An operator of small-parts assembly cells needs a two-jaw pneumatic parallel gripper for robot wrists and transfer arms. It runs the cells in shifts and repairs its own grippers, so a worn unit must be rebuilt on the bench with hand tools and standard seals. Grippers sit close together, and every gram counts against the arm's payload. Parts are gripped from outside or inside and must stay centred. The cells are clean and dry. This is a middle-priced product: a stopped cell costs more than a gripper, but many are bought.

It must fit existing tooling:

- Base: two #4-40 screws 24.1 mm apart, with a 3/32 inch dowel 6.35 mm beside each, on opposite sides.
- One side: two #4-40 screws 16.5 mm apart, with a 3/32 inch dowel 6.35 mm above each.
- One end: a sensor bracket on two #4-40 screws, 12.7 mm apart and 13.7 mm above the base.
- Fingers: two #6-32 screws a jaw, 7.94 mm apart.
- Air: 5/32 inch tube.

| Need | Target or limit |
|---|---|
| Stroke of each jaw | 2.05 mm |
| Grip, both jaws together, either direction | 156 N at 6.9 bar |
| Finger reach beyond the body at full grip | 25 mm |
| Payload held by friction (coefficient 0.2, safety about 4) | 0.8 kg |
| Time for one stroke | 0.1 s |
| Centring | both jaws always move equally |
| Width x length x height, without air fittings | 28 x 32 x 42 mm |
| Width with air fittings | 48 mm |
| Mass with air fittings | 100 g |
| Temperature | -35 to 80 °C |
| Life between seal changes | 2 million cycles |
| Repair | every seal replaceable, standard sizes |
| Volume | 1,500 a year |
| Cost | middle of the market |

---

## What 156 N on long fingers means

Each jaw grips with 78 N. At a friction of 0.2 the two hold 2 x 78 x 0.2 = 31 N, four times the weight of 0.8 kg.

The harder load is the tilt. A fingertip 25 mm beyond the body is about 32 mm above the middle of the jaw drive, so each jaw must resist 78 x 31.7 = 2,470 N·mm. Gripping from inside reverses this moment, so the guide must hold the jaw down as well as up.

## One piston, two jaws, always centred

One vertical piston drives both jaws through a wedge with two crossed ribs. Each rib slides in a slanted slot in one jaw, so the jaws move equally and oppositely, apart from the small play at the flanks.

At 6.9 bar a 19.05 mm bore gives 0.69 x 285 = 197 N opening. The 4.70 mm shaft takes area from the other side, which leaves 185 N for closing. I allow 15 N for seal drag and a greased friction of 0.1. The grips below count flank friction but not yet the jaw guides.

| Drive | Closing grip or size | Result |
|---|---|---|
| Wedge at 45° to the piston's axis | 170 x 0.82 = 139 N | too weak |
| 45° wedge, two stacked pistons | about 45 mm high | over 42 mm |
| Wedge at 20° | 170 x 2.08 = 354 N | 4.3 mm taller, for force nobody needs |
| Two pistons beside a pinion, 90 N each | two 12.9 mm bores and three 1.5 mm walls: 30 mm | over 28 mm wide |
| **Wedge at 30°** | 170 x 1.39 = 236 N | chosen |

At 30° the piston travels (2.05 + 0.06) / tan 30° = 3.655 mm, where the 0.06 mm makes up for the play at the wedge's flanks. The body is cut for 3.68 mm, because the anodising takes 0.025 mm. A 16 mm bore would give 155 N before guide friction, so it fails. With guides and wedge sides included, I estimate 180 N closing and 160 N opening on the longest fingers. Opening has little margin and must be tested. If it falls short, the wedge needs a smaller angle; the height limit leaves 5.5 mm for it.

## Keeping long fingers upright

Jaws placed end to end would each have at most (32 - 4.1) / 2 = 14 mm of guide. I put them side by side instead, so each bar is 26.5 mm long in a body of 28.6 mm.

A plate over the slot holds at least 18 mm of each bar down. In an inside grip the tail of the bar presses on the floor with at most 2,470 / 18 = 137 N. The plate takes that and half the piston's lift, 137 + 98 = 235 N a jaw. Four M2 screws share 470 N, on average 118 N each.

The finger tabs span the full width of the slot and overhang the plate, so the plate cannot go on last. A round relief under each tab lets it slide 4.1 mm aside while the second jaw is laid in. The relief leaves a neck 3.7 mm thick, where the bending stress is 78 x 26.2 / (7.1 x 3.7² / 6) = 126 MPa. The notch raises this to an estimated 160 MPa, which is low for hardened tool steel.

## Wedge, shaft and piston

The wedge is 5.2 mm high. With 3.68 mm of travel in a 9.4 mm slot, 0.26 mm is left above and below. Its sides run on the floors of the jaws' slots with 0.025 mm of play each, which keeps it from turning. A rib presses on its flank with 98 / (sin 30° + 0.1 cos 30°) = 167 N, over about 12 mm²: 14 MPa. Fully closed, part of the flank has run past the shaft clearance and the pressure is about 18 MPa.

The shaft screws into the wedge. An M2.5 screw holds the piston to the shaft and carries the closing pull: 185 / 3.39 = 55 MPa at most, on top of about 0.4 / (0.2 x 0.0025) / 3.39 = 236 MPa from tightening. The piston stops on the roof of the bore when open and on the cap when closed.

## Getting air past the seals

Both ports are on one side, 19 mm apart and at different heights. A 1.1 mm drilling from each reaches its chamber beyond the travel of the piston's seal. The front port opens the jaws and the rear port closes them. The corner of the rear port's drill hole clears the bore by 0.5 mm. At the front port a relief groove in the bore cuts this to 0.3 mm, but that wall has the same air on both sides. The groove lets the piston's seal pass the front drilling untouched at assembly.

There are no cables. Sensors go on the user's bracket, and the two tubes push into the fittings.

## Materials and processes at 1,500 a year

A steel body would weigh about 92 g instead of 33 g and break the mass limit. The body is therefore aluminium, with a hard anodised skin where steel slides on it. The faces that matter need cutting or grinding in any case, so a die would save little at this volume.

| Piece | Material | Process | What it asks of the shape |
|---|---|---|---|
| Body | aluminium 7075-T6 | milled, bored, hard anodised with PTFE, bore polished | slot open at both ends; bore cut 0.025 mm over size for the anodising |
| Top plate | tool steel O1 | laser-cut, countersunk, hardened, ground | flat, with radii in the notches |
| Jaw, 2 alike | tool steel O1 | milled, hardened, ground | relief for the wheel under the tab |
| Wedge | 16MnCr5 | milled, case hardened, ground | one rib cut from each side |
| Shaft | 16MnCr5 | turned, running face case hardened, ground | thread relief at the stud |
| Piston | aluminium 6061-T6 | turned | rim, groove and socket in one chucking |
| Cap | aluminium 6061-T6 | turned | round, thread on its axis, two chuckings |

Bought parts are four M2 x 6 and one M2.5 x 6 countersunk screws, six nitrile O-rings, a spiral retaining ring, two #10-32 push-in fittings, a label, PTFE grease and thread lock.

## Building it, and opening it again

1. Screw the shaft into the wedge with thread lock.
2. Tuck the shaft seal into its groove from the slot.
3. Grease the jaws and the wedge. Lay plate, wedge and second jaw on the first jaw, with the plate slid aside. Slide it back under both tabs.
4. Lower the group into the slot and drive the plate screws.
5. Push in the piston with its seals and screw it to the shaft at 0.4 N·m. The jaws stop the wedge from turning.
6. Fit cap, retaining ring, fittings and label.

For repair, both air lines are first vented by hand, because the check valves asked for below can keep 197 N of air behind the cap. Then the ring is prised out. A plain cap would have to be blown out with air at the front port, and could fly at the fitter. This one has a blind M2.5 thread in its outer face, so that a screw pulls it out with the air off. The cap's flange is 1.1 mm long, so it cannot drop into the 0.9 mm ring groove. Undoing the piston screw frees the piston from the shaft, but its seal still holds it in the bore. Undoing the plate screws frees the jaws, which lift out with the wedge and the shaft, and gives access to the shaft seal. A blunt 4 mm rod through the shaft's guide then pushes out the piston with its two seals. Air must not be used for this, because the piston could fly at the fitter.

## Check against the brief

| Target | Verdict |
|---|---|
| Stroke 2.05 mm a jaw | met at nominal sizes only: anodising the bore's roof and the ring groove leaves 3.68 - 0.025 = 3.655 mm of piston travel, and 3.655 x tan 30° - 2 x 0.03 mm of play = 2.05 mm. Stops cut for 2.05 mm alone would leave 1.98 mm. Tolerances on roof, ring groove, piston and cap can take (0.02 + 0.03 + 0.02 + 0.02) / 2 = 0.045 mm of travel, or 0.03 mm of stroke, so the roof must be cut higher |
| 156 N both ways at 25 mm reach | to be tested; estimated 180 N closing, 160 N opening |
| Payload 0.8 kg | follows from the grip; to be tested with it |
| 0.1 s a stroke | to be tested with the check valves in the lines, since they slow the air; a stroke takes 1.0 cm³ of compressed air |
| Equal jaw movement | met, by the crossed ribs, to within 0.06 mm of play in each jaw's slot |
| 28 x 32 x 42 mm | met: 25.5 x 28.6 x 36.5 mm with the label, open or closed |
| 48 mm with fittings | met: 42.2 mm |
| 100 g | met: about 91 g (body 33, jaws 29, plate 9, other pieces 11, fittings 9) |
| -35 to 80 °C | to be tested; nitrile at the cold end is the doubt, so the O-rings need a low-temperature grade, not yet specified |
| 2 million cycles | to be tested |
| Every seal replaceable | met, all standard O-rings |
| Existing tooling and tube | holes and tube met, with screws 24.1, 16.5, 12.7 and 7.94 mm apart; the fit of plates and screws is open, as listed below. The dowel holes are reamed to 2.43 mm, and the anodising leaves 2.405 mm for a 2.38 mm pin. Holes of 2.40 mm would end at 2.375 mm, too tight for the pin |
| 1,500 a year | met; no dies or moulds needed |
| Middle price | not costed; pieces and assembly must be priced |

These trade-offs remain, and the buyer has yet to answer the questions in them:

- The grip depends on grease. With only an oil film, the opening grip on the longest fingers falls to an estimated 100 N, which misses 156 N, so greasing belongs to every seal change. The life test must show the grip after 2 million cycles; if it has faded below 156 N, the buyer must agree to grease sooner or the wedge's angle must shrink.
- The wedge does not lock itself, and the grip is lost with the air. The valve outside must hold pressure at an emergency stop. Against a failed supply, the manual tells the operator to fit a pilot-operated check valve in each air line, close to the gripper and with a hand vent for repairs; both add mass to the arm, and how long they hold the grip must be tested. Will the buyer fit them?
- The slot's ends are open and have no wipers, which suits only clean cells.
- The side mounting threads have just 3.1 mm of full thread, because the slot is behind them. How far do the buyer's screws enter?
- The side mounting holes share their face with the ports, and the fittings reach 16.3 mm above the base. Does the buyer's side bracket clear them?
- The front fitting reaches down to the plane of the base, so a mounting plate must end at the body's side. Do the buyer's plates?

The release waits for the higher roof, the O-rings' grade, the cost, the buyer's answers, the test of the check valves and every target marked "to be tested".

design.py (build123d, millimetres) builds the pieces and their assembly, and ends with product, the parts list, where each made piece names the folder of its shop programs. Its other words: bodies: what moves as one, the first standing still; joins: how the copies of a body hold; joints: a tree, each at 0 in the pose drawn; flexible: thin and springy; stops: copies that meet at the end of a range; couples: gears, screws, belts and cables; order: each copy with the way it comes from, and how far; show: about six seconds of the product at work; stands: false if it is held, hung or bolted down; mounted: what a wall, door or bench holds; yearly: how many are made in a year; spec: the ratings, loads, sizes and flows of such a product; aside: pushed off its place meanwhile; drives: what moves each axis; tools: tool points with their payload; tolerances: datums, sizes and fits that matter, by piece.

FILE: design.py
"""Z runs from the base to the jaws, y is the jaws' travel, and the ports face +x."""

import math

from build123d import *


INCH = 25.4

# Ratings
STROKE = 2.05  # of each jaw
BAR = 6.9
GRIP_N = 156  # both jaws together
STROKE_SECONDS = 0.1
PAYLOAD_KG = 0.8  # held by friction
FINGER_L = 25  # the longest finger at full grip

# Threads, inch where the user's parts fit: major diameter, pitch, tap drill
UNC_4 = (2.845, INCH / 40, 2.25)  # #4-40
UNC_6 = (3.505, INCH / 32, 2.7)  # #6-32
UNF_10 = (4.826, INCH / 32, 4.0)  # #10-32
M2 = (2, 0.4, 1.6)
M2_5 = (2.5, 0.45, 2.05)
M3 = (3, 0.5, 2.5)
DRILL_POINT = 118
TAP_LEAD = 1.5  # pitches of unfinished thread behind the tip of a bottoming tap
TAP_ROOM = 1.5  # pitches of drilled hole under the tip


def tap_depths(thread, full):
    """How deep the tap's tip and the drill go, for so much full thread in a blind hole."""
    tip = math.ceil(100 * (full + TAP_LEAD * thread[1])) / 100
    return tip, math.ceil(100 * (tip + TAP_ROOM * thread[1])) / 100


# Body
BODY_W = INCH
BODY_L = 1.125 * INCH
BODY_H = 28.1
CORNER = 1.1
BASE_EDGE = 0.3
SLOT_W = 14.3
SLOT_D = 9.4
SEAT_EDGE = 0.15
SLOT_LEAD = 0.3  # leads the jaws in
ANODISE_UM = 25  # half of it grows outward, so a bore loses as much across
FLOOR_Z = BODY_H - SLOT_D

# Mounting and sensor holes: #4-40 threads and dowel holes
MOUNT_Y = 12.05
MOUNT_DEPTH = 6.35  # of full thread, and of the base's dowel holes
MOUNT_TAP, MOUNT_DRILL = tap_depths(UNC_4, MOUNT_DEPTH)
MOUNT_SINK = 3.4
DOWEL_D = 2.43  # as reamed; the anodising leaves 2.405 for a 3/32 inch pin
DOWEL_X = 6.35
DOWEL_SINK = 2.9
SIDE_Y = 8.25
SIDE_THREAD_Z = 20.0
SIDE_DOWEL_Z = SIDE_THREAD_Z + 6.35
SIDE_SINK = 3.0
SIDE_DOWEL_SINK = 2.7
SIDE_DEPTH, SIDE_REAM = 3.1, 4.2  # of full thread and of the dowel holes, flat at the bottom
SIDE_TAP, SIDE_DRILL = tap_depths(UNC_4, SIDE_DEPTH)
SENSOR_DEPTH = 3.5  # of full thread
SENSOR_TAP, SENSOR_DRILL = tap_depths(UNC_4, SENSOR_DEPTH)
SENSOR_X = 6.35
SENSOR_Z = 13.7
MOUNT_HOLES = [(0, -MOUNT_Y), (0, MOUNT_Y)]
BASE_DOWELS = [(-DOWEL_X, -MOUNT_Y), (DOWEL_X, MOUNT_Y)]
SIDE_THREADS = [(-SIDE_Y, SIDE_THREAD_Z), (SIDE_Y, SIDE_THREAD_Z)]
SIDE_DOWELS = [(-SIDE_Y, SIDE_DOWEL_Z), (SIDE_Y, SIDE_DOWEL_Z)]
SENSOR_HOLES = [(-SENSOR_X, SENSOR_Z), (SENSOR_X, SENSOR_Z)]

# Mouth of the bore, to the sizes of a spiral retaining ring for a 0.777 inch housing
MOUTH_D = 19.74
MOUTH_H = 2.75  # leaves the cap 0.2 of end play, so that the ring always enters
MOUTH_EDGE = 0.15
RING_GROOVE_D = 20.52
RING_GROOVE_W = 0.9
RING_Z = 0.7
RING_T = 0.79
RING_WALL = 1.65
RING_GAP = 30  # degrees between the ends of its two turns
RING_NOTCH_R = 0.9

# Cylinder
BORE_D = 0.75 * INCH  # anodised and polished
BORED_D = BORE_D + ANODISE_UM / 1000  # as cut, with room for the anodising
BORE_LEAD = 0.6  # a cone that leads the seals in and seats the cap
GUIDE_D = 3 / 16 * INCH
GUIDE_LEAD = 0.3  # at both ends
RELIEF_D, RELIEF_W = 19.6, 1.2  # a groove round the bore, in which the piston's seal passes the front drilling untouched
RELIEF_RAMPS = (0.25, 0.45)  # below and above it

# Seals: bore and cord of the O-rings, and their grooves
PISTON_SEAL = (16, 1.5)
SHAFT_SEAL = (4.5, 1.5)
CAP_SEAL = (17, 1)
SOCKET_SEAL = (4.5, 1)  # shuts the way past the piston's screw
PORT_SEAL = (5, 1)
GLAND_W, GLAND_DEPTH = 2.0, 1.25  # moving seals, squeezed 15 % as stretched
STATIC_W, STATIC_DEPTH = 1.3, 0.77  # static seals, squeezed 22 % as stretched

# Cap
CAP_Z = RING_Z + RING_T
CAP_T = 3.8
CAP_PLAY = 0.08
CAP_FLANGE = RING_GROOVE_W + 0.2  # too long to drop into the ring's groove when the cap is pulled out for service
CAP_GROOVE_Z = 1.9
CAP_SEAL_Z = CAP_Z + CAP_GROOVE_Z + STATIC_W / 2
CAP_EDGE = 0.3
CAP_DEPTH = 1.4  # of full thread, flat at the bottom, for a screw that pulls the cap out
CAP_TAP, CAP_DRILL = tap_depths(M2_5, CAP_DEPTH)
CAP_SINK = 2.8

# Piston
PISTON_D = BORE_D - 0.1
PISTON_T = 3.8
PISTON_BOSS_D = 8  # a stop on each face, round which the air spreads
PISTON_BOSS_H = 0.5
PISTON_H = PISTON_T + 2 * PISTON_BOSS_H
PISTON_EDGE = 0.3
PISTON_SOCKET = 2.8  # locates the shaft
SOCKET_SEAL_Z = PISTON_H - PISTON_SOCKET / 2
PISTON_SCREW_L, PISTON_SCREW_KEY = 6, 1.5
PISTON_SCREW_HOLE = 2.7
PISTON_SCREW_SUNK = 0.15

# Wedge
# Greased (friction 0.1) and with 15 N of seal drag, the jaws grip 180 N closing and 160 N opening on the longest fingers
WEDGE_ANGLE = 30  # from the piston's axis
SLOPE = math.tan(math.radians(WEDGE_ANGLE))
WEDGE_W = 6.75
WEDGE_H = 5.2
WEDGE_L = 13.4  # over the blunted tips
RIB_L = 11.4  # from flank to flank along the travel
RIB_SETBACK = 0.4  # of each rib's overhang from the middle plane
RIB_PLAY = 0.03  # at each flank, along the travel
SIDE_PLAY = 0.025  # at each side, where the floors of the jaws' slots keep the wedge from turning
RIB_EDGE = 0.5  # clears the radius in the jaw's slot
WEDGE_SOCKET = 1.2  # locates the shaft
WEDGE_EDGE = 0.3
ROOT_R = 0.38  # inside corners of hardened pieces

# Heights with the jaws open
CUT_STROKE = STROKE + 2 * RIB_PLAY + ANODISE_UM / 1000 * SLOPE  # as cut, with room for the play and the anodising
LIFT = CUT_STROKE / SLOPE
PISTON_Z = CAP_Z + CAP_T + LIFT
ROOF_Z = PISTON_Z + PISTON_H
SHAFT_SEAL_Z = (ROOF_Z + FLOOR_Z) / 2
WEDGE_Z = FLOOR_Z + (SLOT_D + LIFT) / 2  # its middle
SHAFT_Z = ROOF_Z - PISTON_SOCKET

# Shaft
SHAFT_D = GUIDE_D - 0.06  # with room for the anodising
SHAFT_L = WEDGE_Z - WEDGE_H / 2 + WEDGE_SOCKET - SHAFT_Z
SHAFT_LEAD = (0.25, 0.7)  # radial and axial, to pass the seal
SHAFT_DEPTH = 4.8  # of full thread; the piston's screw enters 4.15
SHAFT_TAP, SHAFT_DRILL = tap_depths(M2_5, SHAFT_DEPTH)
SHAFT_SINK = 2.8
STUD_L = WEDGE_H - WEDGE_SOCKET
STUD_RELIEF_D, STUD_RELIEF_W = 2.3, 1.3
STUD_EDGE = 0.35

# Ports, #10-32
PORT_Y = 9.5
PORTS = [(-PORT_Y, 4.4), (PORT_Y, 11.93)]  # to open, to close
PORT_DEPTH = 3.6  # of full thread, for the studs of standard fittings, which enter 3 to 3.5; flat at the bottom
PORT_TAP, PORT_DRILL = tap_depths(UNF_10, PORT_DEPTH)
PORT_SINK = 5.1
FEED_D = 1.1  # drilling from the floor of each port to its chamber, beyond the seal's travel
FEED_Y = 8.75
FEED_RISE = 1.2  # above the port's axis
FEED_DEPTH = 9.4
FEEDS = [(math.copysign(FEED_Y, y), z + FEED_RISE) for y, z in PORTS]

# Top plate
PLATE_T = 2.0
PLATE_EDGE = 0.2
NOTCH_PLAY = (0.3, 0.2)  # beside the neck's outer and inner face
NOTCH_L = 8.4
NOTCH_R = 0.6
PLATE_SHIFT = 4.1  # at assembly, into the relief of one neck, to let the other neck pass its far end
NOTCH_LEAD = 0.3
SCREW_X, SCREW_Y = 10.05, 11.25  # four countersunk screws
SCREW_L, SCREW_KEY = 6, 1.3
SCREW_HOLE = 2.3
SCREW_SUNK = 0.05
SCREW_DEPTH = 4.8  # of full thread; the screws enter 4.05
SCREW_TAP, SCREW_DRILL = tap_depths(M2, SCREW_DEPTH)
SCREW_SINK = 2.3
SCREWS = [(sx * SCREW_X, sy * SCREW_Y) for sx, sy in ((-1, -1), (1, -1), (1, 1), (-1, 1))]
HEAD_RATIO = 2.24  # head to thread of an ISO 10642 screw

# Jaw; its own z starts at the slot's floor
OVERALL_H = 36.5
JAW_PLAY = 0.07  # in the slot; the anodising takes up 0.025 of it across
JAW_OUT = SLOT_W / 2 - JAW_PLAY / 4
JAW_IN = JAW_PLAY / 4
JAW_H = SLOT_D - JAW_PLAY
JAW_L = BODY_L - CUT_STROKE
JAW_TOP = OVERALL_H - FLOOR_Z
JAW_EDGE = 0.3
TAB_T = 5.9
TAB_H = 6.0
TAB_Z = JAW_TOP - TAB_H
FINGER_X = 5 / 32 * INCH
FINGER_Z = JAW_TOP - 2.8
FINGER_SINK = 3.8
FINGER_HOLES = [(-FINGER_X, FINGER_Z), (FINGER_X, FINGER_Z)]  # #6-32 through
NECK_T = 3.7  # behind a round relief under the tab, which takes the plate at assembly and lets the grinding wheel run out
NECK_RELIEF_D = 3.0
NECK_RELIEF = (NECK_T + NECK_RELIEF_D / 2 - BODY_L / 2, TAB_Z - NECK_RELIEF_D / 2 - 0.05)  # its y and z
CAM_DEPTH = WEDGE_W / 2 + SIDE_PLAY  # of the slanted slot, from the middle plane
CAM_EDGE = 0.3
CAM_ROOT_R = 0.5  # between floor and flanks
CAM_RELIEF_Y = 2.8  # clears the shaft
CAM_TIP = 0.5  # blunts the slot's upper lip

# Push-in fittings for 5/32 inch tube
FITTING_D = 7.9
FITTING_L = 15.0
FITTING_STUD = 3.0
FITTING_BORE = 2.2
FITTING_SEAL_D = 7.3
TUBE_D = 4.0
TUBE_STOP = 4.0
HEX_AF = 5 / 16 * INCH
HEX_D = 8.8  # over its turned corners
HEX_FROM, HEX_TO = 3.4, 9.9
HEX_NOTCH_W, HEX_NOTCH_DEPTH = 0.4, 0.3  # marks the inch size
FITTING_EDGE = 0.2
SLEEVE_D = 5.8
SLEEVE_SUNK = 0.4  # of the flush release sleeve
COLLAR_D = 8.8
COLLAR_FROM, COLLAR_TO = 15.6, 16.7
COLLAR_RIBS, COLLAR_GROOVE = 48, 0.25
REAR_FITTING_TURN = 10

# Label
LABEL_L, LABEL_H, LABEL_T, LABEL_R = 23, 13.2, 0.08, 1.6
LABEL_Z = 7.9

BASE_FACE = Plane(origin=(0, 0, 0), x_dir=(1, 0, 0), z_dir=(0, 0, -1))
PORT_FACE = Plane.YZ.offset(BODY_W / 2)
FRONT_FACE = Plane.XZ.offset(BODY_L / 2)
ON_BASE = (Align.CENTER, Align.CENTER, Align.MIN)


def point_length(d):
    """The length of a twist drill's point."""
    return d / 2 / math.tan(math.radians(DRILL_POINT / 2))


def blind_hole(d, depth, sink, drill_d, drill_depth, pointed=True):
    """A countersunk thread or reamed hole and the drilling beyond it, from z = 0 down."""
    tip = drill_depth + (point_length(drill_d) if pointed else 0)
    outline = [(0, 0), (sink / 2, 0), (d / 2, (d - sink) / 2), (d / 2, -depth), (drill_d / 2, -depth), (drill_d / 2, -drill_depth), (0, -tip)]
    with BuildPart(mode=Mode.PRIVATE) as hole:
        with BuildSketch(Plane.XZ) as section:
            Polygon(*dict.fromkeys(outline), align=None)
        revolve(section.sketch, Axis.Z)
    return hole.part


def body_outline():
    """Corners of the body and the top plate, anticlockwise."""
    x, y = BODY_W / 2, BODY_L / 2
    half = [(x - CORNER, -y), (x, CORNER - y), (x, y - CORNER), (x - CORNER, y)]
    return half + [(-u, -v) for u, v in half]


def bore_profile():
    """Radius and height along the bore, from the base to its roof, without the ring's groove."""
    mouth, bore, relief = MOUTH_D / 2, BORED_D / 2, RELIEF_D / 2
    low, high = FEEDS[0][1] - RELIEF_W / 2, FEEDS[0][1] + RELIEF_W / 2
    return [(mouth + MOUTH_EDGE, 0), (mouth, MOUTH_EDGE), (mouth, MOUTH_H), (bore, MOUTH_H + BORE_LEAD),
            (bore, low - RELIEF_RAMPS[0]), (relief, low), (relief, high), (bore, high + RELIEF_RAMPS[1]), (bore, ROOF_Z)]


def make_body():
    mount_hole = blind_hole(UNC_4[0], MOUNT_TAP, MOUNT_SINK, UNC_4[2], MOUNT_DRILL)
    sensor_hole = blind_hole(UNC_4[0], SENSOR_TAP, MOUNT_SINK, UNC_4[2], SENSOR_DRILL)
    side_hole = blind_hole(UNC_4[0], SIDE_TAP, SIDE_SINK, UNC_4[2], SIDE_DRILL, pointed=False)
    base_dowel = blind_hole(DOWEL_D, MOUNT_DEPTH, DOWEL_SINK, UNC_4[2], MOUNT_DRILL)
    side_dowel = blind_hole(DOWEL_D, SIDE_REAM, SIDE_DOWEL_SINK, UNC_4[2], SIDE_DRILL, pointed=False)
    screw_hole = blind_hole(M2[0], SCREW_TAP, SCREW_SINK, M2[2], SCREW_DRILL)
    port = blind_hole(UNF_10[0], PORT_TAP, PORT_SINK, UNF_10[2], PORT_DRILL, pointed=False)
    with BuildPart() as body:
        with BuildSketch():
            Polygon(*body_outline(), align=None)
        extrude(amount=BODY_H)
        chamfer(body.edges().group_by(Axis.Z)[0], BASE_EDGE)
        chamfer(body.edges().group_by(Axis.Z)[-1], SEAT_EDGE)

        # Slot for the jaws, with a lead-in along each wall
        wall = [(SLOT_W / 2, FLOOR_Z), (SLOT_W / 2, BODY_H - SLOT_LEAD), (SLOT_W / 2 + SLOT_LEAD, BODY_H)]
        with BuildSketch(FRONT_FACE):
            Polygon(*wall, *[(-x, z) for x, z in wall[::-1]], align=None)
        extrude(amount=-BODY_L, mode=Mode.SUBTRACT)

        # Bore, shaft guide, and the grooves of the retaining ring and the shaft seal
        guide = GUIDE_D / 2
        with BuildSketch(Plane.XZ):
            Polygon((0, 0), *bore_profile(), (guide + GUIDE_LEAD, ROOF_Z), (guide, ROOF_Z + GUIDE_LEAD),
                    (guide, FLOOR_Z - GUIDE_LEAD), (guide + GUIDE_LEAD, FLOOR_Z), (0, FLOOR_Z), align=None)
        revolve(axis=Axis.Z, mode=Mode.SUBTRACT)
        with Locations((0, 0, RING_Z)):
            Cylinder(RING_GROOVE_D / 2, RING_GROOVE_W, align=ON_BASE, mode=Mode.SUBTRACT)
        with Locations((0, 0, SHAFT_SEAL_Z)):
            Cylinder(SHAFT_D / 2 + GLAND_DEPTH, GLAND_W, mode=Mode.SUBTRACT)

        # Mounting holes in the base
        with Locations(BASE_FACE):
            with Locations(*[(x, -y) for x, y in MOUNT_HOLES]):
                add(mount_hole, mode=Mode.SUBTRACT)
            with Locations(*[(x, -y) for x, y in BASE_DOWELS]):
                add(base_dowel, mode=Mode.SUBTRACT)

        # Ports with their drillings, and the side mounting holes
        with Locations(PORT_FACE):
            with Locations(*PORTS):
                add(port, mode=Mode.SUBTRACT)
            with Locations(*FEEDS):
                Hole(FEED_D / 2, FEED_DEPTH)
            with Locations(*SIDE_THREADS):
                add(side_hole, mode=Mode.SUBTRACT)
            with Locations(*SIDE_DOWELS):
                add(side_dowel, mode=Mode.SUBTRACT)

        # Threads for the sensor bracket and the top plate
        with Locations(FRONT_FACE):
            with Locations(*SENSOR_HOLES):
                add(sensor_hole, mode=Mode.SUBTRACT)
        with Locations(*[(x, y, BODY_H) for x, y in SCREWS]):
            add(screw_hole, mode=Mode.SUBTRACT)
    return body.part


def plate_outline():
    """Corners of the top plate, anticlockwise, each with its radius."""
    left, right, end = -SLOT_W / 2 - NOTCH_PLAY[0], NOTCH_PLAY[1], -BODY_L / 2
    half = [(left - NOTCH_LEAD, end, 0), (left, end + NOTCH_LEAD, 0), (left, end + NOTCH_L, NOTCH_R),
            (right, end + NOTCH_L, NOTCH_R), (right, end + NOTCH_LEAD, 0), (right + NOTCH_LEAD, end, 0)]
    half += [(x, y, 0) for x, y in body_outline()[:4]]
    return half + [(-x, -y, r) for x, y, r in half]


def make_top_plate():
    with BuildPart() as plate:
        with BuildSketch() as outline:
            Polygon(*[(x, y) for x, y, _ in plate_outline()], align=None)
            fillet(outline.vertices().filter_by(lambda v: abs(v.Y) < BODY_L / 4), NOTCH_R)
        extrude(amount=PLATE_T)
        chamfer(plate.edges().group_by(Axis.Z)[0] + plate.edges().group_by(Axis.Z)[-1], PLATE_EDGE)
        with Locations(*[(x, y, PLATE_T) for x, y in SCREWS]):
            CounterSinkHole(SCREW_HOLE / 2, HEAD_RATIO * M2[0] / 2 + SCREW_SUNK, counter_sink_angle=90)
    return plate.part


def jaw_head():
    """Corners (x, z) of the neck and tab, anticlockwise, each with its radius."""
    return [(-JAW_OUT, 0, 0), (-JAW_IN, 0, 0), (-JAW_IN, TAB_Z, ROOT_R), (JAW_OUT, TAB_Z, 0), (JAW_OUT, JAW_TOP, 0), (-JAW_OUT, JAW_TOP, 0)]


def cam_flank(side, z):
    """The y of the slanted slot's opening (-1) or closing (1) flank at a height of the jaw."""
    return (z - (WEDGE_Z - FLOOR_Z)) * SLOPE + side * (RIB_L / 2 + RIB_PLAY)


def cam_walls(past):
    """The two walls (y, z) of the slanted slot, from below the jaw's bar to above it."""
    relief_z = (CAM_RELIEF_Y - cam_flank(1, 0)) / SLOPE
    lip_y = cam_flank(-1, JAW_H - CAM_TIP)
    opening = [(cam_flank(-1, -past), -past), (lip_y, JAW_H - CAM_TIP), (lip_y, JAW_H + past)]
    closing = [(CAM_RELIEF_Y, -past), (CAM_RELIEF_Y, relief_z), (cam_flank(1, JAW_H + past), JAW_H + past)]
    return opening, closing


def make_jaw():
    front, neck = -BODY_L / 2, TAB_T - BODY_L / 2
    opening, closing = cam_walls(1)
    with BuildPart() as jaw:
        # Neck and tab, then the bar
        with BuildSketch(FRONT_FACE):
            Polygon(*[(x, z) for x, z, _ in jaw_head()], align=None)
        extrude(amount=-TAB_T)
        with Locations((-JAW_OUT, front, 0)):
            Box(JAW_OUT - JAW_IN, JAW_L, JAW_H, align=Align.MIN)
        under_tab = jaw.edges().filter_by(Axis.Y).sort_by_distance((-JAW_IN, neck, TAB_Z))[0]
        fillet(under_tab, ROOT_R)

        # Broken edges: both ends, the outer side, the tab's side and the sole
        by_x, by_y, by_z = (jaw.faces().sort_by(axis) for axis in (Axis.X, Axis.Y, Axis.Z))
        broken = {edge for face in (by_x[0], by_x[-1], by_y[0], by_y[-1], by_z[0], by_z[-1]) for edge in face.edges()}
        chamfer(list(broken), JAW_EDGE)

        # Relief in the neck
        with Locations(Plane.YZ.offset(JAW_OUT)):
            with Locations(NECK_RELIEF):
                Hole(NECK_RELIEF_D / 2)

        # Slanted slot for the wedge's rib, its edges broken
        with BuildSketch(Plane.YZ.offset(-CAM_DEPTH)):
            Polygon(*closing, *opening[::-1], align=None)
        cam = extrude(amount=CAM_DEPTH, mode=Mode.PRIVATE)
        add(cam.fillet(CAM_ROOT_R, cam.edges().group_by(Axis.X)[0]), mode=Mode.SUBTRACT)
        with BuildSketch(Plane.YZ.offset(-JAW_IN - CAM_EDGE)):
            Polygon(*closing, *opening[::-1], align=None)
        extrude(amount=CAM_EDGE + JAW_IN, taper=-45, mode=Mode.SUBTRACT)

        # Finger threads, countersunk from both sides
        for face in (FRONT_FACE, Plane(origin=(0, neck, 0), x_dir=(-1, 0, 0), z_dir=(0, 1, 0))):
            with Locations(face):
                with Locations(*FINGER_HOLES):
                    CounterSinkHole(UNC_6[0] / 2, FINGER_SINK / 2, TAB_T, counter_sink_angle=90)
    return jaw.part


def rib_outline(side):
    """Corners (y, z) of the rib on the wedge's -x (-1) or +x (1) side, anticlockwise."""
    h, run, tip = WEDGE_H / 2, WEDGE_H / 2 * SLOPE, WEDGE_L / 2
    half = [(-tip, -h), (RIB_L / 2 - run, -h), (tip, (tip - RIB_L / 2) / SLOPE)]
    corners = half + [(-y, -z) for y, z in half]
    return corners if side < 0 else [(-y, z) for y, z in corners[::-1]]


def make_wedge():
    with BuildPart() as wedge:
        # Two crossed ribs, on a web where they overlap
        for side in (-1, 1):
            with BuildSketch(Plane.YZ.offset(side * RIB_SETBACK)):
                Polygon(*rib_outline(side), align=None)
            extrude(amount=side * (WEDGE_W / 2 - RIB_SETBACK))
        with BuildSketch(Plane.YZ):
            Polygon(*rib_outline(-1), align=None)
            Polygon(*rib_outline(1), align=None, mode=Mode.INTERSECT)
        extrude(amount=RIB_SETBACK, both=True)

        # Broken outer edges, and a radius at the root of each flank
        by_x = wedge.edges().group_by(Axis.X)
        chamfer(by_x[0] + by_x[-1], RIB_EDGE)
        roots = [wedge.edges().sort_by_distance((side * RIB_SETBACK, end * (RIB_L - WEDGE_H * SLOPE / 2) / 2, side * end * WEDGE_H / 4))[0] for side in (-1, 1) for end in (-1, 1)]
        fillet(roots, ROOT_R)

        # Socket and thread for the shaft
        with Locations(BASE_FACE.offset(WEDGE_H / 2)):
            CounterBoreHole(M3[0] / 2, GUIDE_D / 2, WEDGE_SOCKET)
            CounterSinkHole(GUIDE_D / 2, GUIDE_D / 2 + WEDGE_EDGE, WEDGE_SOCKET, counter_sink_angle=90)
    return wedge.part


def shaft_profile():
    """Radius and height along the shaft's outside, from the piston's end to the stud's tip."""
    r, stud, relief, tip = SHAFT_D / 2, M3[0] / 2, STUD_RELIEF_D / 2, SHAFT_L + STUD_L
    return [(r - SHAFT_LEAD[0], 0), (r, SHAFT_LEAD[1]), (r, SHAFT_L - WEDGE_EDGE), (r - WEDGE_EDGE, SHAFT_L), (relief, SHAFT_L),
            (relief, SHAFT_L + STUD_RELIEF_W), (stud, SHAFT_L + STUD_RELIEF_W), (stud, tip - STUD_EDGE), (stud - STUD_EDGE, tip)]


def make_shaft():
    thread = blind_hole(M2_5[0], SHAFT_TAP, SHAFT_SINK, M2_5[2], SHAFT_DRILL)
    with BuildPart() as shaft:
        with BuildSketch(Plane.XZ):
            Polygon((0, 0), *shaft_profile(), (0, SHAFT_L + STUD_L), align=None)
        revolve(axis=Axis.Z)
        with Locations(BASE_FACE):
            add(thread, mode=Mode.SUBTRACT)
    return shaft.part


def piston_profile():
    """Radius and height along the piston's outside, from the cap's side up, without the groove."""
    r, boss, low, high = PISTON_D / 2, PISTON_BOSS_D / 2, PISTON_BOSS_H, PISTON_H - PISTON_BOSS_H
    return [(boss, 0), (boss + PISTON_BOSS_H, low), (r - PISTON_EDGE, low), (r, low + PISTON_EDGE),
            (r, high - PISTON_EDGE), (r - PISTON_EDGE, high), (boss + PISTON_BOSS_H, high), (boss, PISTON_H)]


def make_piston():
    with BuildPart() as piston:
        with BuildSketch(Plane.XZ):
            Polygon((0, 0), *piston_profile(), (0, PISTON_H), align=None)
            with Locations((BORE_D / 2, PISTON_H / 2)):
                Rectangle(2 * GLAND_DEPTH, GLAND_W, mode=Mode.SUBTRACT)
        revolve(axis=Axis.Z)
        with Locations(BASE_FACE):
            CounterSinkHole(PISTON_SCREW_HOLE / 2, HEAD_RATIO * M2_5[0] / 2 + PISTON_SCREW_SUNK, counter_sink_angle=90)
        with Locations((0, 0, PISTON_H)):
            CounterSinkHole(GUIDE_D / 2, GUIDE_D / 2 + GUIDE_LEAD, PISTON_SOCKET, counter_sink_angle=90)
        with Locations((0, 0, SOCKET_SEAL_Z)):
            Cylinder(SHAFT_D / 2 + STATIC_DEPTH, STATIC_W, mode=Mode.SUBTRACT)
    return piston.part


def cap_profile():
    """Radius and height along the cap's outside, from its outer face in, without the groove."""
    flange, r = (MOUTH_D - CAP_PLAY) / 2, (BORE_D - CAP_PLAY) / 2
    return [(flange, 0), (flange, CAP_FLANGE), (r, CAP_FLANGE + BORE_LEAD), (r, CAP_T - CAP_EDGE), (r - CAP_EDGE, CAP_T)]


def make_cap():
    thread = blind_hole(M2_5[0], CAP_TAP, CAP_SINK, M2_5[2], CAP_DRILL, pointed=False)
    with BuildPart() as cap:
        with BuildSketch(Plane.XZ):
            Polygon((0, 0), *cap_profile(), (0, CAP_T), align=None)
            with Locations((BORE_D / 2, CAP_GROOVE_Z + STATIC_W / 2)):
                Rectangle(2 * STATIC_DEPTH, STATIC_W, mode=Mode.SUBTRACT)
        revolve(axis=Axis.Z)
        with Locations(BASE_FACE):
            add(thread, mode=Mode.SUBTRACT)
    return cap.part


def make_retaining_ring():
    outer = RING_GROOVE_D / 2
    inner = outer - RING_WALL
    with BuildPart() as ring:
        Cylinder(outer, RING_T, align=ON_BASE)
        Cylinder(inner, RING_T, align=ON_BASE, mode=Mode.SUBTRACT)
        # The gap between the ends of the spiral, and the notch by which it is prised out
        with BuildSketch():
            Polygon((0, 0), (2 * outer, 0), (2 * outer, 2 * outer * math.tan(math.radians(RING_GAP))), align=None)
            with Locations((inner, 0)):
                Circle(RING_NOTCH_R)
        extrude(amount=RING_T / 2, mode=Mode.SUBTRACT)
    return ring.part


def make_o_ring(bore, cord, fitted_d=None):
    """An O-ring; fitted_d is the middle of the groove into which it is stretched."""
    with BuildPart() as ring:
        Torus((fitted_d or bore + cord) / 2, cord / 2)
    return ring.part


def make_countersunk_screw(thread, length, key):
    """ISO 10642, with the top of its head at z = 0."""
    d, pitch, _ = thread
    head, tip = HEAD_RATIO * d / 2, pitch / 2
    with BuildPart() as screw:
        with BuildSketch(Plane.XZ):
            Polygon((0, 0), (0, -length), (d / 2 - tip, -length), (d / 2, tip - length), (d / 2, d / 2 - head), (head, 0), align=None)
        revolve(axis=Axis.Z)
        with BuildSketch():
            RegularPolygon(key / 2, 6, major_radius=False)
        extrude(amount=-0.44 * d, mode=Mode.SUBTRACT)
    return screw.part


def make_fitting(collar):
    """A straight push-in fitting, #10-32, seated at z = 0: with a knurled release collar, or a flush sleeve."""
    r, stud, bore, tube, sleeve = FITTING_D / 2, UNF_10[0] / 2, FITTING_BORE / 2, TUBE_D / 2, SLEEVE_D / 2
    corner, middle, edge = HEX_D / 2, (HEX_FROM + HEX_TO) / 2, FITTING_EDGE
    bevel = (corner - r) * math.tan(math.radians(30))
    if collar:
        rim = COLLAR_D / 2
        mouth = [(sleeve, FITTING_L), (sleeve, COLLAR_FROM), (rim - edge, COLLAR_FROM), (rim, COLLAR_FROM + edge),
                 (rim, COLLAR_TO - edge), (rim - edge, COLLAR_TO), (tube + edge, COLLAR_TO), (tube, COLLAR_TO - edge)]
    else:
        mouth = [(sleeve, FITTING_L), (sleeve, FITTING_L - SLEEVE_SUNK), (tube + edge, FITTING_L - SLEEVE_SUNK), (tube, FITTING_L - SLEEVE_SUNK - edge)]
    with BuildPart() as fitting:
        with BuildSketch(Plane.XZ):
            Polygon((bore, -FITTING_STUD), (stud - 2 * edge, -FITTING_STUD), (stud, 2 * edge - FITTING_STUD), (stud, STATIC_DEPTH),
                    (FITTING_SEAL_D / 2, STATIC_DEPTH), (FITTING_SEAL_D / 2, 0), (r, 0), (r, HEX_FROM), (corner, HEX_FROM + bevel),
                    (corner, middle - HEX_NOTCH_W / 2), (corner - HEX_NOTCH_DEPTH, middle), (corner, middle + HEX_NOTCH_W / 2),
                    (corner, HEX_TO - bevel), (r, HEX_TO), (r, FITTING_L - edge), (r - edge, FITTING_L),
                    *mouth, (tube, TUBE_STOP), (bore, TUBE_STOP), align=None)
        revolve(axis=Axis.Z)
        # Spanner flats
        with BuildSketch(Plane.XY.offset(HEX_FROM)):
            Circle(HEX_D)
            RegularPolygon(HEX_AF / 2, 6, major_radius=False, rotation=30, mode=Mode.SUBTRACT)
        extrude(amount=HEX_TO - HEX_FROM, mode=Mode.SUBTRACT)
        if collar:
            with BuildSketch(Plane.XY.offset(COLLAR_FROM)):
                with PolarLocations(COLLAR_D / 2, COLLAR_RIBS):
                    Rectangle(COLLAR_GROOVE, COLLAR_GROOVE, rotation=45)
            extrude(amount=COLLAR_TO - COLLAR_FROM, mode=Mode.SUBTRACT)
    return fitting.part


def make_label():
    with BuildPart() as label:
        with BuildSketch():
            RectangleRounded(LABEL_H, LABEL_L, LABEL_R)
        extrude(amount=LABEL_T)
    return label.part

if __name__ == "__main__":
    jaw = make_jaw()
    plate_screw = make_countersunk_screw(M2, SCREW_L, SCREW_KEY)
    port_seal = make_o_ring(*PORT_SEAL)
    front_port, rear_port = (Location((BODY_W / 2, y, z), (0, 90, 0)) for y, z in PORTS)
    assembly = Compound(children=[
        Location((0, 0, 0)) * make_body(),  # Body-1
        Location((0, 0, BODY_H)) * make_top_plate(),  # Top plate-1
        *[Location((x, y, BODY_H + PLATE_T - SCREW_SUNK)) * plate_screw for x, y in SCREWS],  # Plate screw, thread lock
        Location((0, 0, FLOOR_Z)) * jaw,  # Jaw-1
        Location((0, 0, FLOOR_Z), (0, 0, 180)) * jaw,  # Jaw-2
        Location((0, 0, WEDGE_Z)) * make_wedge(),  # Wedge-1
        Location((0, 0, SHAFT_Z)) * make_shaft(),  # Shaft-1
        Location((0, 0, SHAFT_SEAL_Z)) * make_o_ring(*SHAFT_SEAL),  # Shaft seal-1
        Location((0, 0, PISTON_Z)) * make_piston(),  # Piston-1
        Location((0, 0, PISTON_Z + PISTON_H / 2)) * make_o_ring(*PISTON_SEAL, BORE_D - GLAND_DEPTH),  # Piston seal-1
        Location((0, 0, PISTON_Z + SOCKET_SEAL_Z)) * make_o_ring(*SOCKET_SEAL),  # Socket seal-1
        Location((0, 0, PISTON_Z + PISTON_SCREW_SUNK), (180, 0, 0)) * make_countersunk_screw(M2_5, PISTON_SCREW_L, PISTON_SCREW_KEY),  # Piston screw, thread lock-1
        Location((0, 0, CAP_Z)) * make_cap(),  # Cap-1
        Location((0, 0, CAP_SEAL_Z)) * make_o_ring(*CAP_SEAL, BORE_D - STATIC_DEPTH),  # Cap seal-1
        Location((0, 0, RING_Z)) * make_retaining_ring(),  # Retaining ring-1
        front_port * make_fitting(collar=True),  # Front air fitting-1
        rear_port * Rot(0, 0, REAR_FITTING_TURN) * make_fitting(collar=False),  # Rear air fitting-1
        *[port * Pos(0, 0, STATIC_DEPTH / 2) * port_seal for port in (front_port, rear_port)],  # Port seal
        Location((-BODY_W / 2, 0, LABEL_Z), (0, -90, 0)) * make_label(),  # Label-1
    ])


def thread(size, start, end, male=False):
    return {"male": male, "d": size[0], "pitch": size[1], "from": list(start), "to": list(end)}


PLATE_SCREWS = [f"Plate screw, thread lock-{n + 1}" for n in range(len(SCREWS))]
PISTON_SCREW = "Piston screw, thread lock-1"
FITTING_THREAD = [thread(UNF_10, (0, 0, 0), (0, 0, -FITTING_STUD), male=True)]
OPENING_N = round(BAR / 10 * math.pi / 4 * BORE_D**2)
CLOSING_N = round(BAR / 10 * math.pi / 4 * (BORE_D**2 - SHAFT_D**2))
TAB_Y = BODY_L / 2 - TAB_T / 2
UP, DOWN = [0, 0, 1], [0, 0, -1]
GREASE = "synthetic NLGI 2 grease with PTFE, safe on nitrile, -40 to 120 C"

# Supply: dry air at 3 to 7 bar from a four-way valve outside the gripper; there are no electrics.
# Each line has a pilot-operated check valve with a hand vent, close to the gripper.
# The gripper is greased at assembly and needs no oil in its air; the slanted slots under the wedge hold the store of grease.
# The front port feeds the chamber under the piston and opens the jaws; the rear port feeds the one above it and closes them.
product = {
    "name": "Two-jaw pneumatic parallel gripper, double wedge",
    "yearly": 1500,
    "pieces": {
        "Body": {"folder": "body", "material": "aluminium 7075-T6", "finish": "#a5a283 anodised aluminium",
                 "threads": [*[thread(M2, (x, y, BODY_H), (x, y, BODY_H - SCREW_DEPTH)) for x, y in SCREWS],
                             *[thread(UNF_10, (BODY_W / 2, y, z), (BODY_W / 2 - PORT_DEPTH, y, z)) for y, z in PORTS]]},
        "Top plate": {"folder": "top_plate", "material": "tool steel O1", "finish": "steel"},
        "Jaw": {"folder": "jaw", "material": "tool steel O1", "finish": "steel"},
        "Wedge": {"folder": "wedge", "material": "case-hardening steel 16MnCr5", "finish": "steel",
                  "threads": [thread(M3, (0, 0, WEDGE_SOCKET - WEDGE_H / 2), (0, 0, WEDGE_H / 2))]},
        "Shaft": {"folder": "shaft", "material": "case-hardening steel 16MnCr5", "finish": "steel",
                  "threads": [thread(M3, (0, 0, SHAFT_L + STUD_RELIEF_W), (0, 0, SHAFT_L + STUD_L), male=True), thread(M2_5, (0, 0, 0), (0, 0, SHAFT_DEPTH))]},
        "Piston": {"folder": "piston", "material": "aluminium 6061-T6", "finish": "aluminium"},
        "Cap": {"folder": "cap", "material": "aluminium 6061-T6", "finish": "aluminium"},
        "Plate screw, thread lock": {"bought": f"ISO10642 M2x{SCREW_L}", "finish": "blackened steel"},
        "Piston screw, thread lock": {"bought": f"ISO10642 M2.5x{PISTON_SCREW_L}", "finish": "blackened steel"},
        "Piston seal": {"bought": "ORING {}x{}".format(*PISTON_SEAL), "material": "rubber NBR", "finish": "black rubber"},
        "Shaft seal": {"bought": "ORING {}x{}".format(*SHAFT_SEAL), "material": "rubber NBR", "finish": "black rubber"},
        "Socket seal": {"bought": "ORING {}x{}".format(*SOCKET_SEAL), "material": "rubber NBR", "finish": "black rubber"},
        "Cap seal": {"bought": "ORING {}x{}".format(*CAP_SEAL), "material": "rubber NBR", "finish": "black rubber"},
        "Port seal": {"bought": "ORING {}x{}".format(*PORT_SEAL), "material": "rubber NBR", "finish": "black rubber"},
        "Retaining ring": {"bought": "internal spiral retaining ring for a 0.777 inch housing", "material": "spring steel", "finish": "blackened steel", "grams": 0.6, "flexible": True},
        "Front air fitting": {"bought": "straight push-in air fitting, #10-32 to 5/32 inch tube, knurled release collar, 10 bar", "material": "brass", "finish": "nickel", "grams": 4.6, "threads": FITTING_THREAD},
        "Rear air fitting": {"bought": "straight push-in air fitting, #10-32 to 5/32 inch tube, flush release sleeve, 10 bar", "material": "brass", "finish": "nickel", "grams": 4.1, "threads": FITTING_THREAD},
        "Label": {"bought": "blank self-adhesive polyester label", "material": "PET", "finish": "white plastic", "grams": 0.03},
    },
    "bodies": {
        "frame": ["Body-1"],
        "piston": ["Piston-1", "Piston seal-1", "Socket seal-1", PISTON_SCREW, "Shaft-1", "Wedge-1"],
        "front jaw": ["Jaw-1"],
        "rear jaw": ["Jaw-2"],
    },
    "joins": [["Label-1", "Body-1", "glue"],
              ["Shaft-1", "Wedge-1", "glue"]],  # screwed in, with high-strength thread lock on the stud and in its socket
    "joints": [
        {"name": "piston", "type": "slide", "on": "frame", "moves": "piston", "at": [0, 0, SHAFT_SEAL_Z], "axis": DOWN, "range": [0, LIFT]},
        {"name": "front jaw", "type": "slide", "on": "frame", "moves": "front jaw", "at": [-SLOT_W / 4, 0, FLOOR_Z + SLOT_D / 2], "axis": [0, 1, 0], "range": [0, CUT_STROKE]},
        {"name": "rear jaw", "type": "slide", "on": "frame", "moves": "rear jaw", "at": [SLOT_W / 4, 0, FLOOR_Z + SLOT_D / 2], "axis": [0, -1, 0], "range": [0, CUT_STROKE]},
    ],
    # Each couple is a rib of the wedge that slides in the slanted slot of its jaw, not a gear or screw
    "couples": [
        {"follows": "front jaw", "drive": "piston", "ratio": SLOPE, "between": ["Jaw-1", "Wedge-1"]},
        {"follows": "rear jaw", "drive": "piston", "ratio": SLOPE, "between": ["Jaw-2", "Wedge-1"]},
    ],
    "stops": [
        {"joint": "piston", "at": 0, "between": ["Piston-1", "Body-1"]},
        {"joint": "piston", "at": LIFT, "between": ["Piston-1", "Cap-1"]},
    ],
    # Pressure times area, closing (rated) and opening (peak), before the friction of seals, wedge and guides
    "drives": [{"joint": "piston", "by": ["Body-1", "Piston-1"], "rated": CLOSING_N, "peak": OPENING_N, "speed": round(LIFT / STROKE_SECONDS)}],
    # The work hangs midway between the user's fingers and loads both jaws; the point stands on one tab
    "tools": [{"on": "Jaw-1", "at": [0, -TAB_Y, FLOOR_Z + FINGER_Z], "payload_kg": PAYLOAD_KG}],
    "order": [
        {"put": ["Body-1"], "grease": "bore, shaft guide, floor and walls of the slot"},
        {"put": ["Shaft seal-1"], "from": UP, "travel": 13, "grease": "ring and groove"},  # through the open slot, into the groove just under its floor
        {"group": "wedge", "steps": [
            {"put": ["Wedge-1"]},
            {"put": ["Shaft-1"], "from": DOWN, "travel": 8}]},  # run in by hand; the piston's screw later turns it tight
        # One hand holds the first jaw on its side, slanted slot up, with the plate pinched to its bar; the other lays wedge and
        # second jaw on it, and then takes the group by the sides of both tabs, between which wedge and plate are captive
        {"group": "jaws", "steps": [
            {"put": ["Jaw-1"], "grease": "all four sides of the bar, and 0.1 ml in the slanted slot"},
            {"put": ["Top plate-1"], "from": [0, 1, 0], "travel": 30},
            {"put": ["@wedge"], "from": [1, 0, 0], "travel": 20, "grease": "flanks, sides and shaft"},
            {"put": ["Jaw-2"], "from": [1, 0, 0], "travel": 22, "aside": {"Top plate-1": [0, -PLATE_SHIFT, 0]},
             "grease": "all four sides of the bar, and 0.1 ml in the slanted slot"}]},
        {"put": ["@jaws"], "from": UP, "travel": 20},  # the jaws enter the slot first, and lead the shaft to its guide
        {"put": PLATE_SCREWS, "from": UP, "travel": 8},  # their cones centre the plate
        {"group": "piston", "steps": [
            {"put": ["Piston-1"]},
            {"put": ["Socket seal-1"], "from": UP, "travel": 3, "grease": "ring"},
            {"put": ["Piston seal-1"], "from": UP, "travel": 5, "grease": "ring and groove"}]},
        {"put": ["@piston"], "from": DOWN, "travel": 15},
        {"put": [PISTON_SCREW], "from": DOWN, "travel": 17},  # to 0.4 N m, while the jaws hold the wedge
        {"group": "cap", "steps": [
            {"put": ["Cap-1"]},
            {"put": ["Cap seal-1"], "from": UP, "travel": 3, "grease": "ring"}]},
        {"put": ["@cap"], "from": DOWN, "travel": 6},
        {"put": ["Retaining ring-1"], "from": DOWN, "travel": 3},  # wound into its groove, end first
        {"group": "front fitting", "steps": [
            {"put": ["Front air fitting-1"]},
            {"put": ["Port seal-1"], "from": [-1, 0, 0], "travel": 5}]},
        {"put": ["@front fitting"], "from": [1, 0, 0], "travel": 5},
        {"group": "rear fitting", "steps": [
            {"put": ["Rear air fitting-1"]},
            {"put": ["Port seal-2"], "from": [-1, 0, 0], "travel": 5}]},
        {"put": ["@rear fitting"], "from": [1, 0, 0], "travel": 5},
        {"put": ["Label-1"], "from": [-1, 0, 0], "travel": 3},
    ],
    "show": [
        {"move": {"piston": LIFT}, "seconds": 1.2},
        {"move": {"piston": LIFT}, "seconds": 0.6},
        {"move": {"piston": 0}, "seconds": 1.2},
        {"move": {"piston": LIFT}, "seconds": 0.5},
        {"move": {"piston": LIFT}, "seconds": 0.8},
        {"move": {"piston": 0}, "seconds": 0.5},
        {"move": {"piston": LIFT}, "seconds": 0.6},
        {"move": {"piston": 0}, "seconds": 0.6},
    ],
    # Slot, jaws and wedge set the play; roof, ring groove, piston and cap set the stroke; bores, rims and grooves set the seals' squeeze.
    # The body's sizes hold before anodising.
    "tolerances": {
        "Body": {"general": "ISO 2768-mK", "datums": [[DOWEL_X, -MOUNT_Y, 0], [BORED_D / 2, 0, PISTON_Z], [SLOT_W / 2, 0, WEDGE_Z]],
                 "features": [*[{"at": [-BORED_D / 2, 0, z], "size": "H7", "ra": 0.4} for z in (PISTON_Z, CAP_SEAL_Z)],
                              {"at": [MOUTH_D / 2, 0, CAP_Z + CAP_FLANGE / 2], "size": "H9", "position": 0.03},
                              {"at": [RING_GROOVE_D / 2, 0, RING_Z + RING_T / 2], "size": "H10"},
                              {"at": [(MOUTH_D + RING_GROOVE_D) / 4, 0, RING_Z], "place": 0.03},
                              {"at": [GUIDE_D / 2, 0, ROOF_Z + 3 * GUIDE_LEAD], "size": "H7", "position": 0.02, "ra": 0.8},
                              {"at": [SHAFT_D / 2 + GLAND_DEPTH, 0, SHAFT_SEAL_Z], "size": "H9", "position": 0.03, "ra": 1.6},
                              *[{"at": [side * SLOT_W / 2, 0, WEDGE_Z], "place": 0.012} for side in (-1, 1)],
                              {"at": [0, MOUNT_Y, FLOOR_Z], "place": 0.02},
                              {"at": [SCREW_X, 0, BODY_H], "place": 0.02},
                              {"at": [BORE_D / 3, 0, ROOF_Z], "place": 0.02},
                              *[{"at": [BODY_W / 2 - PORT_DRILL, y, z], "place": 0.05} for y, z in PORTS],
                              *[{"at": [BODY_W / 2 - PORT_DEPTH / 2, y, z], "position": 0.1} for y, z in PORTS],
                              *[{"at": [x + DOWEL_D / 2, y, MOUNT_DEPTH / 2], "size": "H7", "position": 0.02} for x, y in BASE_DOWELS],
                              *[{"at": [BODY_W / 2 - SIDE_REAM / 2, y + DOWEL_D / 2, z], "size": "H7", "position": 0.02} for y, z in SIDE_DOWELS],
                              *[{"at": [x, y, BODY_H - SCREW_DEPTH / 2], "position": 0.1} for x, y in SCREWS]]},
        "Top plate": {"general": "ISO 2768-mK", "datums": [[0, 0, 0], [BODY_W / 2, 0, PLATE_T / 2], [SLOT_W / 2, -BODY_L / 2, PLATE_T / 2]],
                      "features": [{"at": [0, 0, PLATE_T], "place": 0.02},
                                   *[{"at": [x, y, PLATE_T / 4], "position": 0.15} for x, y in SCREWS]]},
        "Jaw": {"general": "ISO 2768-mK", "datums": [[-JAW_OUT, 0, JAW_H / 2], [-FINGER_X, -TAB_Y, 0], [-FINGER_X, -BODY_L / 2, JAW_H / 2]],
                "features": [{"at": [-JAW_IN, -TAB_Y, JAW_H / 2], "place": 0.008},
                             {"at": [-FINGER_X, TAB_Y - STROKE, JAW_H], "place": 0.008},
                             {"at": [-CAM_DEPTH, 0, JAW_H / 2], "place": 0.008},
                             *[{"at": [-CAM_DEPTH / 2, cam_flank(side, JAW_H / 2), JAW_H / 2], "place": 0.008, "ra": 0.4} for side in (-1, 1)],
                             {"at": [-FINGER_X, NECK_T - BODY_L / 2, NECK_RELIEF[1]], "position": 0.1}]},
        "Wedge": {"general": "ISO 2768-mK", "datums": [[0, GUIDE_D / 2 - 2 * WEDGE_EDGE, WEDGE_SOCKET - WEDGE_H / 2], [GUIDE_D / 2, 0, (WEDGE_SOCKET - WEDGE_H) / 2], [WEDGE_W / 2, 0, 0]],
                  "features": [{"at": [-GUIDE_D / 2, 0, (WEDGE_SOCKET - WEDGE_H) / 2], "size": "H7"},
                               *[{"at": [side * WEDGE_W / 2, 0, 0], "place": 0.008} for side in (-1, 1)],
                               *[{"at": [side * WEDGE_W / 4, end * RIB_L / 2, 0], "place": 0.008, "ra": 0.4} for side in (-1, 1) for end in (-1, 1)]]},
        "Shaft": {"general": "ISO 2768-mK", "datums": [[SHAFT_D / 2 - 2 * SHAFT_LEAD[0], 0, 0], [SHAFT_D / 2, 0, SHAFT_L / 2]],
                  "features": [{"at": [-SHAFT_D / 2, 0, SHAFT_L / 2], "size": "h6", "ra": 0.2},
                               {"at": [SHAFT_D / 2 - 2 * WEDGE_EDGE, 0, SHAFT_L], "place": 0.03}]},
        "Piston": {"general": "ISO 2768-mK", "datums": [[PISTON_BOSS_D / 2 - PISTON_EDGE, 0, PISTON_H], [PISTON_D / 2, 0, PISTON_BOSS_H + 2 * PISTON_EDGE]],
                   "features": [{"at": [-PISTON_D / 2, 0, PISTON_BOSS_H + 2 * PISTON_EDGE], "size": "h8"},
                                {"at": [BORE_D / 2 - GLAND_DEPTH, 0, PISTON_H / 2], "size": "h9", "position": 0.03, "ra": 1.6},
                                {"at": [GUIDE_D / 2, 0, PISTON_H - PISTON_SOCKET + PISTON_EDGE], "size": "H8", "position": 0.02},
                                {"at": [SHAFT_D / 2 + STATIC_DEPTH, 0, SOCKET_SEAL_Z], "size": "H9", "position": 0.03, "ra": 1.6},
                                {"at": [GUIDE_D / 2 - PISTON_EDGE, 0, PISTON_H - PISTON_SOCKET], "place": 0.03},
                                {"at": [PISTON_BOSS_D / 2 - PISTON_EDGE, 0, 0], "place": 0.02}]},
        "Cap": {"general": "ISO 2768-mK", "datums": [[RING_WALL / 2 - MOUTH_D / 2, 0, 0], [(MOUTH_D - CAP_PLAY) / 2, 0, CAP_FLANGE / 2]],
                "features": [{"at": [(CAP_PLAY - BORE_D) / 2, 0, CAP_T - 1.5 * CAP_EDGE], "size": "h8", "position": 0.03},
                             {"at": [(MOUTH_D - CAP_PLAY) / 2, 0, CAP_FLANGE / 2], "size": "h8"},
                             {"at": [BORE_D / 2 - STATIC_DEPTH, 0, CAP_GROOVE_Z + STATIC_W / 2], "size": "h9", "position": 0.03, "ra": 1.6},
                             {"at": [0, 0, CAP_T], "place": 0.02}]},
    },
    "mounted": ["Body-1"],
    "stands": False,
    "spec": {
        "grams": 89,  # 80 for the gripper, and the two fittings
        "size": [None, BODY_L, OVERALL_H],
        "celsius": [-35, 80],
        "grease": GREASE,
        "work": [{"drive": "piston", "by": "fluid", "out": "front jaw", "travel": STROKE, "newtons": GRIP_N / 2, "rated": CLOSING_N}],
        # The grip on the longest fingers, from outside and from inside
        "loads": [{"in": "Body-1", "bar": BAR},
                  *[{"on": jaw, "newtons": GRIP_N / 2, "way": [0, way * side, 0], "at": [0, side * TAB_Y, BODY_H + PLATE_T + FINGER_L]}
                    for way in (1, -1) for jaw, side in (("Jaw-1", -1), ("Jaw-2", 1))]],
        "flows": [{"of": "air", "bar": BAR, "in": [BODY_W / 2 + FITTING_L - 1, *PORTS[0]], "out": [0, -BORE_D / 3, PISTON_Z], "bore": 1},
                  {"of": "air", "bar": BAR, "in": [BODY_W / 2 + FITTING_L - 1, *PORTS[1]], "out": [0, BORE_D / 3, ROOF_Z - PISTON_BOSS_H / 2], "bore": 1}],
    },
}
